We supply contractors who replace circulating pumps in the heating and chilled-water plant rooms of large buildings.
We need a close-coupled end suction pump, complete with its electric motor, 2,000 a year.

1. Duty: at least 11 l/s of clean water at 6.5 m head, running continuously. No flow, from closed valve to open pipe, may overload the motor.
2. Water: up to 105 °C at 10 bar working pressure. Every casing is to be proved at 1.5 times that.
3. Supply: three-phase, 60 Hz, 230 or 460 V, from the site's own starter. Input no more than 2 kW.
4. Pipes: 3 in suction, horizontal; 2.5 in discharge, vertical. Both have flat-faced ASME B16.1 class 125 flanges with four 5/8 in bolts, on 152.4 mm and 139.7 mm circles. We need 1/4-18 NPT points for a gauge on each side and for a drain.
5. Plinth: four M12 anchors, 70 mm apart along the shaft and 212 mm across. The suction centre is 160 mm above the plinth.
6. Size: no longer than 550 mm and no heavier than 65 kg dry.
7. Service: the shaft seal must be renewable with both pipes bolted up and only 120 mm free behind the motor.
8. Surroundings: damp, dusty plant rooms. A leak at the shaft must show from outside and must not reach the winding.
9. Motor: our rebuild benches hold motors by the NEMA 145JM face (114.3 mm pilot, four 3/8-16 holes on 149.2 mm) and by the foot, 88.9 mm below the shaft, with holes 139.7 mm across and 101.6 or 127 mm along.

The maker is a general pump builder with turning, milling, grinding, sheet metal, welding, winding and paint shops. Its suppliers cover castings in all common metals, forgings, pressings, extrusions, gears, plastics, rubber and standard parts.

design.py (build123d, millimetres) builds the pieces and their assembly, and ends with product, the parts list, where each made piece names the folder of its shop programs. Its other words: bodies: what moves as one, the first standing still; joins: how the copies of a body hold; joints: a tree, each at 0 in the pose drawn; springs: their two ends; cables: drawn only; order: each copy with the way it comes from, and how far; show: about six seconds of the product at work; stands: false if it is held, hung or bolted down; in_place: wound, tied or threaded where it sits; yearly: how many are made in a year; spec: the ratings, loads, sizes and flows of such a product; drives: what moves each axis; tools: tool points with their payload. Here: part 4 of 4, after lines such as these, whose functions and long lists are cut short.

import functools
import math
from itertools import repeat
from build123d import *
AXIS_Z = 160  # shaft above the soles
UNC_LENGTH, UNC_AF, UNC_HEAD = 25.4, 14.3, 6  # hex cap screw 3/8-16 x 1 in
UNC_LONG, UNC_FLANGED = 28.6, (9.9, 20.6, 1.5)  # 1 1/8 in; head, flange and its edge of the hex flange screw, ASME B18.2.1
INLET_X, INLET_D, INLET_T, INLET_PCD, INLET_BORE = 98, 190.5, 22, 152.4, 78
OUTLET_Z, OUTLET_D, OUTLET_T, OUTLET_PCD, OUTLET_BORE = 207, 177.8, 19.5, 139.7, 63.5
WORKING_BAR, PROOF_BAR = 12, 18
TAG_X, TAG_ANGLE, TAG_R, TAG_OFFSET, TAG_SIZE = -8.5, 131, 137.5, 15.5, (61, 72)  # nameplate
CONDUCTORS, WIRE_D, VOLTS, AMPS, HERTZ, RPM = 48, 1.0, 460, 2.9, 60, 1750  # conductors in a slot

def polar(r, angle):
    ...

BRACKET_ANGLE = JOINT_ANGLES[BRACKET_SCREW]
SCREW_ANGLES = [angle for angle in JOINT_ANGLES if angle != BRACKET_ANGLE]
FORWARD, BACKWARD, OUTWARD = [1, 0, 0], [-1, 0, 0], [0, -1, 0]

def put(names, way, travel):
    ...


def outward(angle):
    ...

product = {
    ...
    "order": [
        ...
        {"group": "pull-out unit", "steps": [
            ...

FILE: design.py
            put("Impeller screw-1", FORWARD, 60)]},
        {"put": ["Casing-1"]},
        put("Wear ring-1", BACKWARD, 110),
        put("@pull-out unit", BACKWARD, 135),
        {"put": ["Nameplate bracket-1"], "path": [[0, *polar(4, TAG_ANGLE)], [-12, 0, 0], [0, -90, 20]]},
        *[{"put": [f"Casing screw-{k + 1}"], "path": [[-UNC_LENGTH - 1, 0, 0], [0, *polar(45, angle)]]} for k, angle in enumerate(SCREW_ANGLES)],
        {"put": ["Bracket screw-1"], "path": [[-UNC_LONG - 1, 0, 0], [0, *polar(45, BRACKET_ANGLE)]]},
        put("Pipe plug-1", FORWARD, 55),
        put("Pipe plug-2", FORWARD, 70),
        put("Pipe plug-3", [0, 1, 0], 20),  # then the pump is tried for leaks with water at its working pressure
        put("Pump nameplate-1", outward(TAG_ANGLE), 20),
    ],
    "show": [{"move": {"shaft": 180}, "seconds": 1.5}, {"move": {"shaft": 1980}, "seconds": 4.5, "steady": True}],
    "stands": True,  # on the casing's feet and the motor's stand, even before it is anchored
    "spec": {
        "size": [496, 284, 367],
        "grams": 57000,
        "volts": VOLTS,
        "watts": 1720,
        "ip": 44,
        # The flanges are flat-faced class 125 iron, which has the drilling of class 150
        "mates": [["Casing-1", "class 150 flange 3", [INLET_X, 0, AXIS_Z], FORWARD],
                  ["Casing-1", "class 150 flange 2 1/2", [0, 0, AXIS_Z + OUTLET_Z], [0, 0, 1]],
                  ["Casing-1", f"PCD {OUTLET_PCD}"], ["Casing-1", "NPT 1/4"]],
        "loads": [{"in": "Casing-1", "bar": WORKING_BAR}, {"joint": "shaft", "newton_metres": 8.1}],
        "flows": [{"of": "water", "bar": WORKING_BAR, "in": [INLET_X - 5, 0, AXIS_Z], "out": [0, 0, AXIS_Z + OUTLET_Z - 5], "bore": 12}],  # a 12 mm ball passes the impeller
    },
}
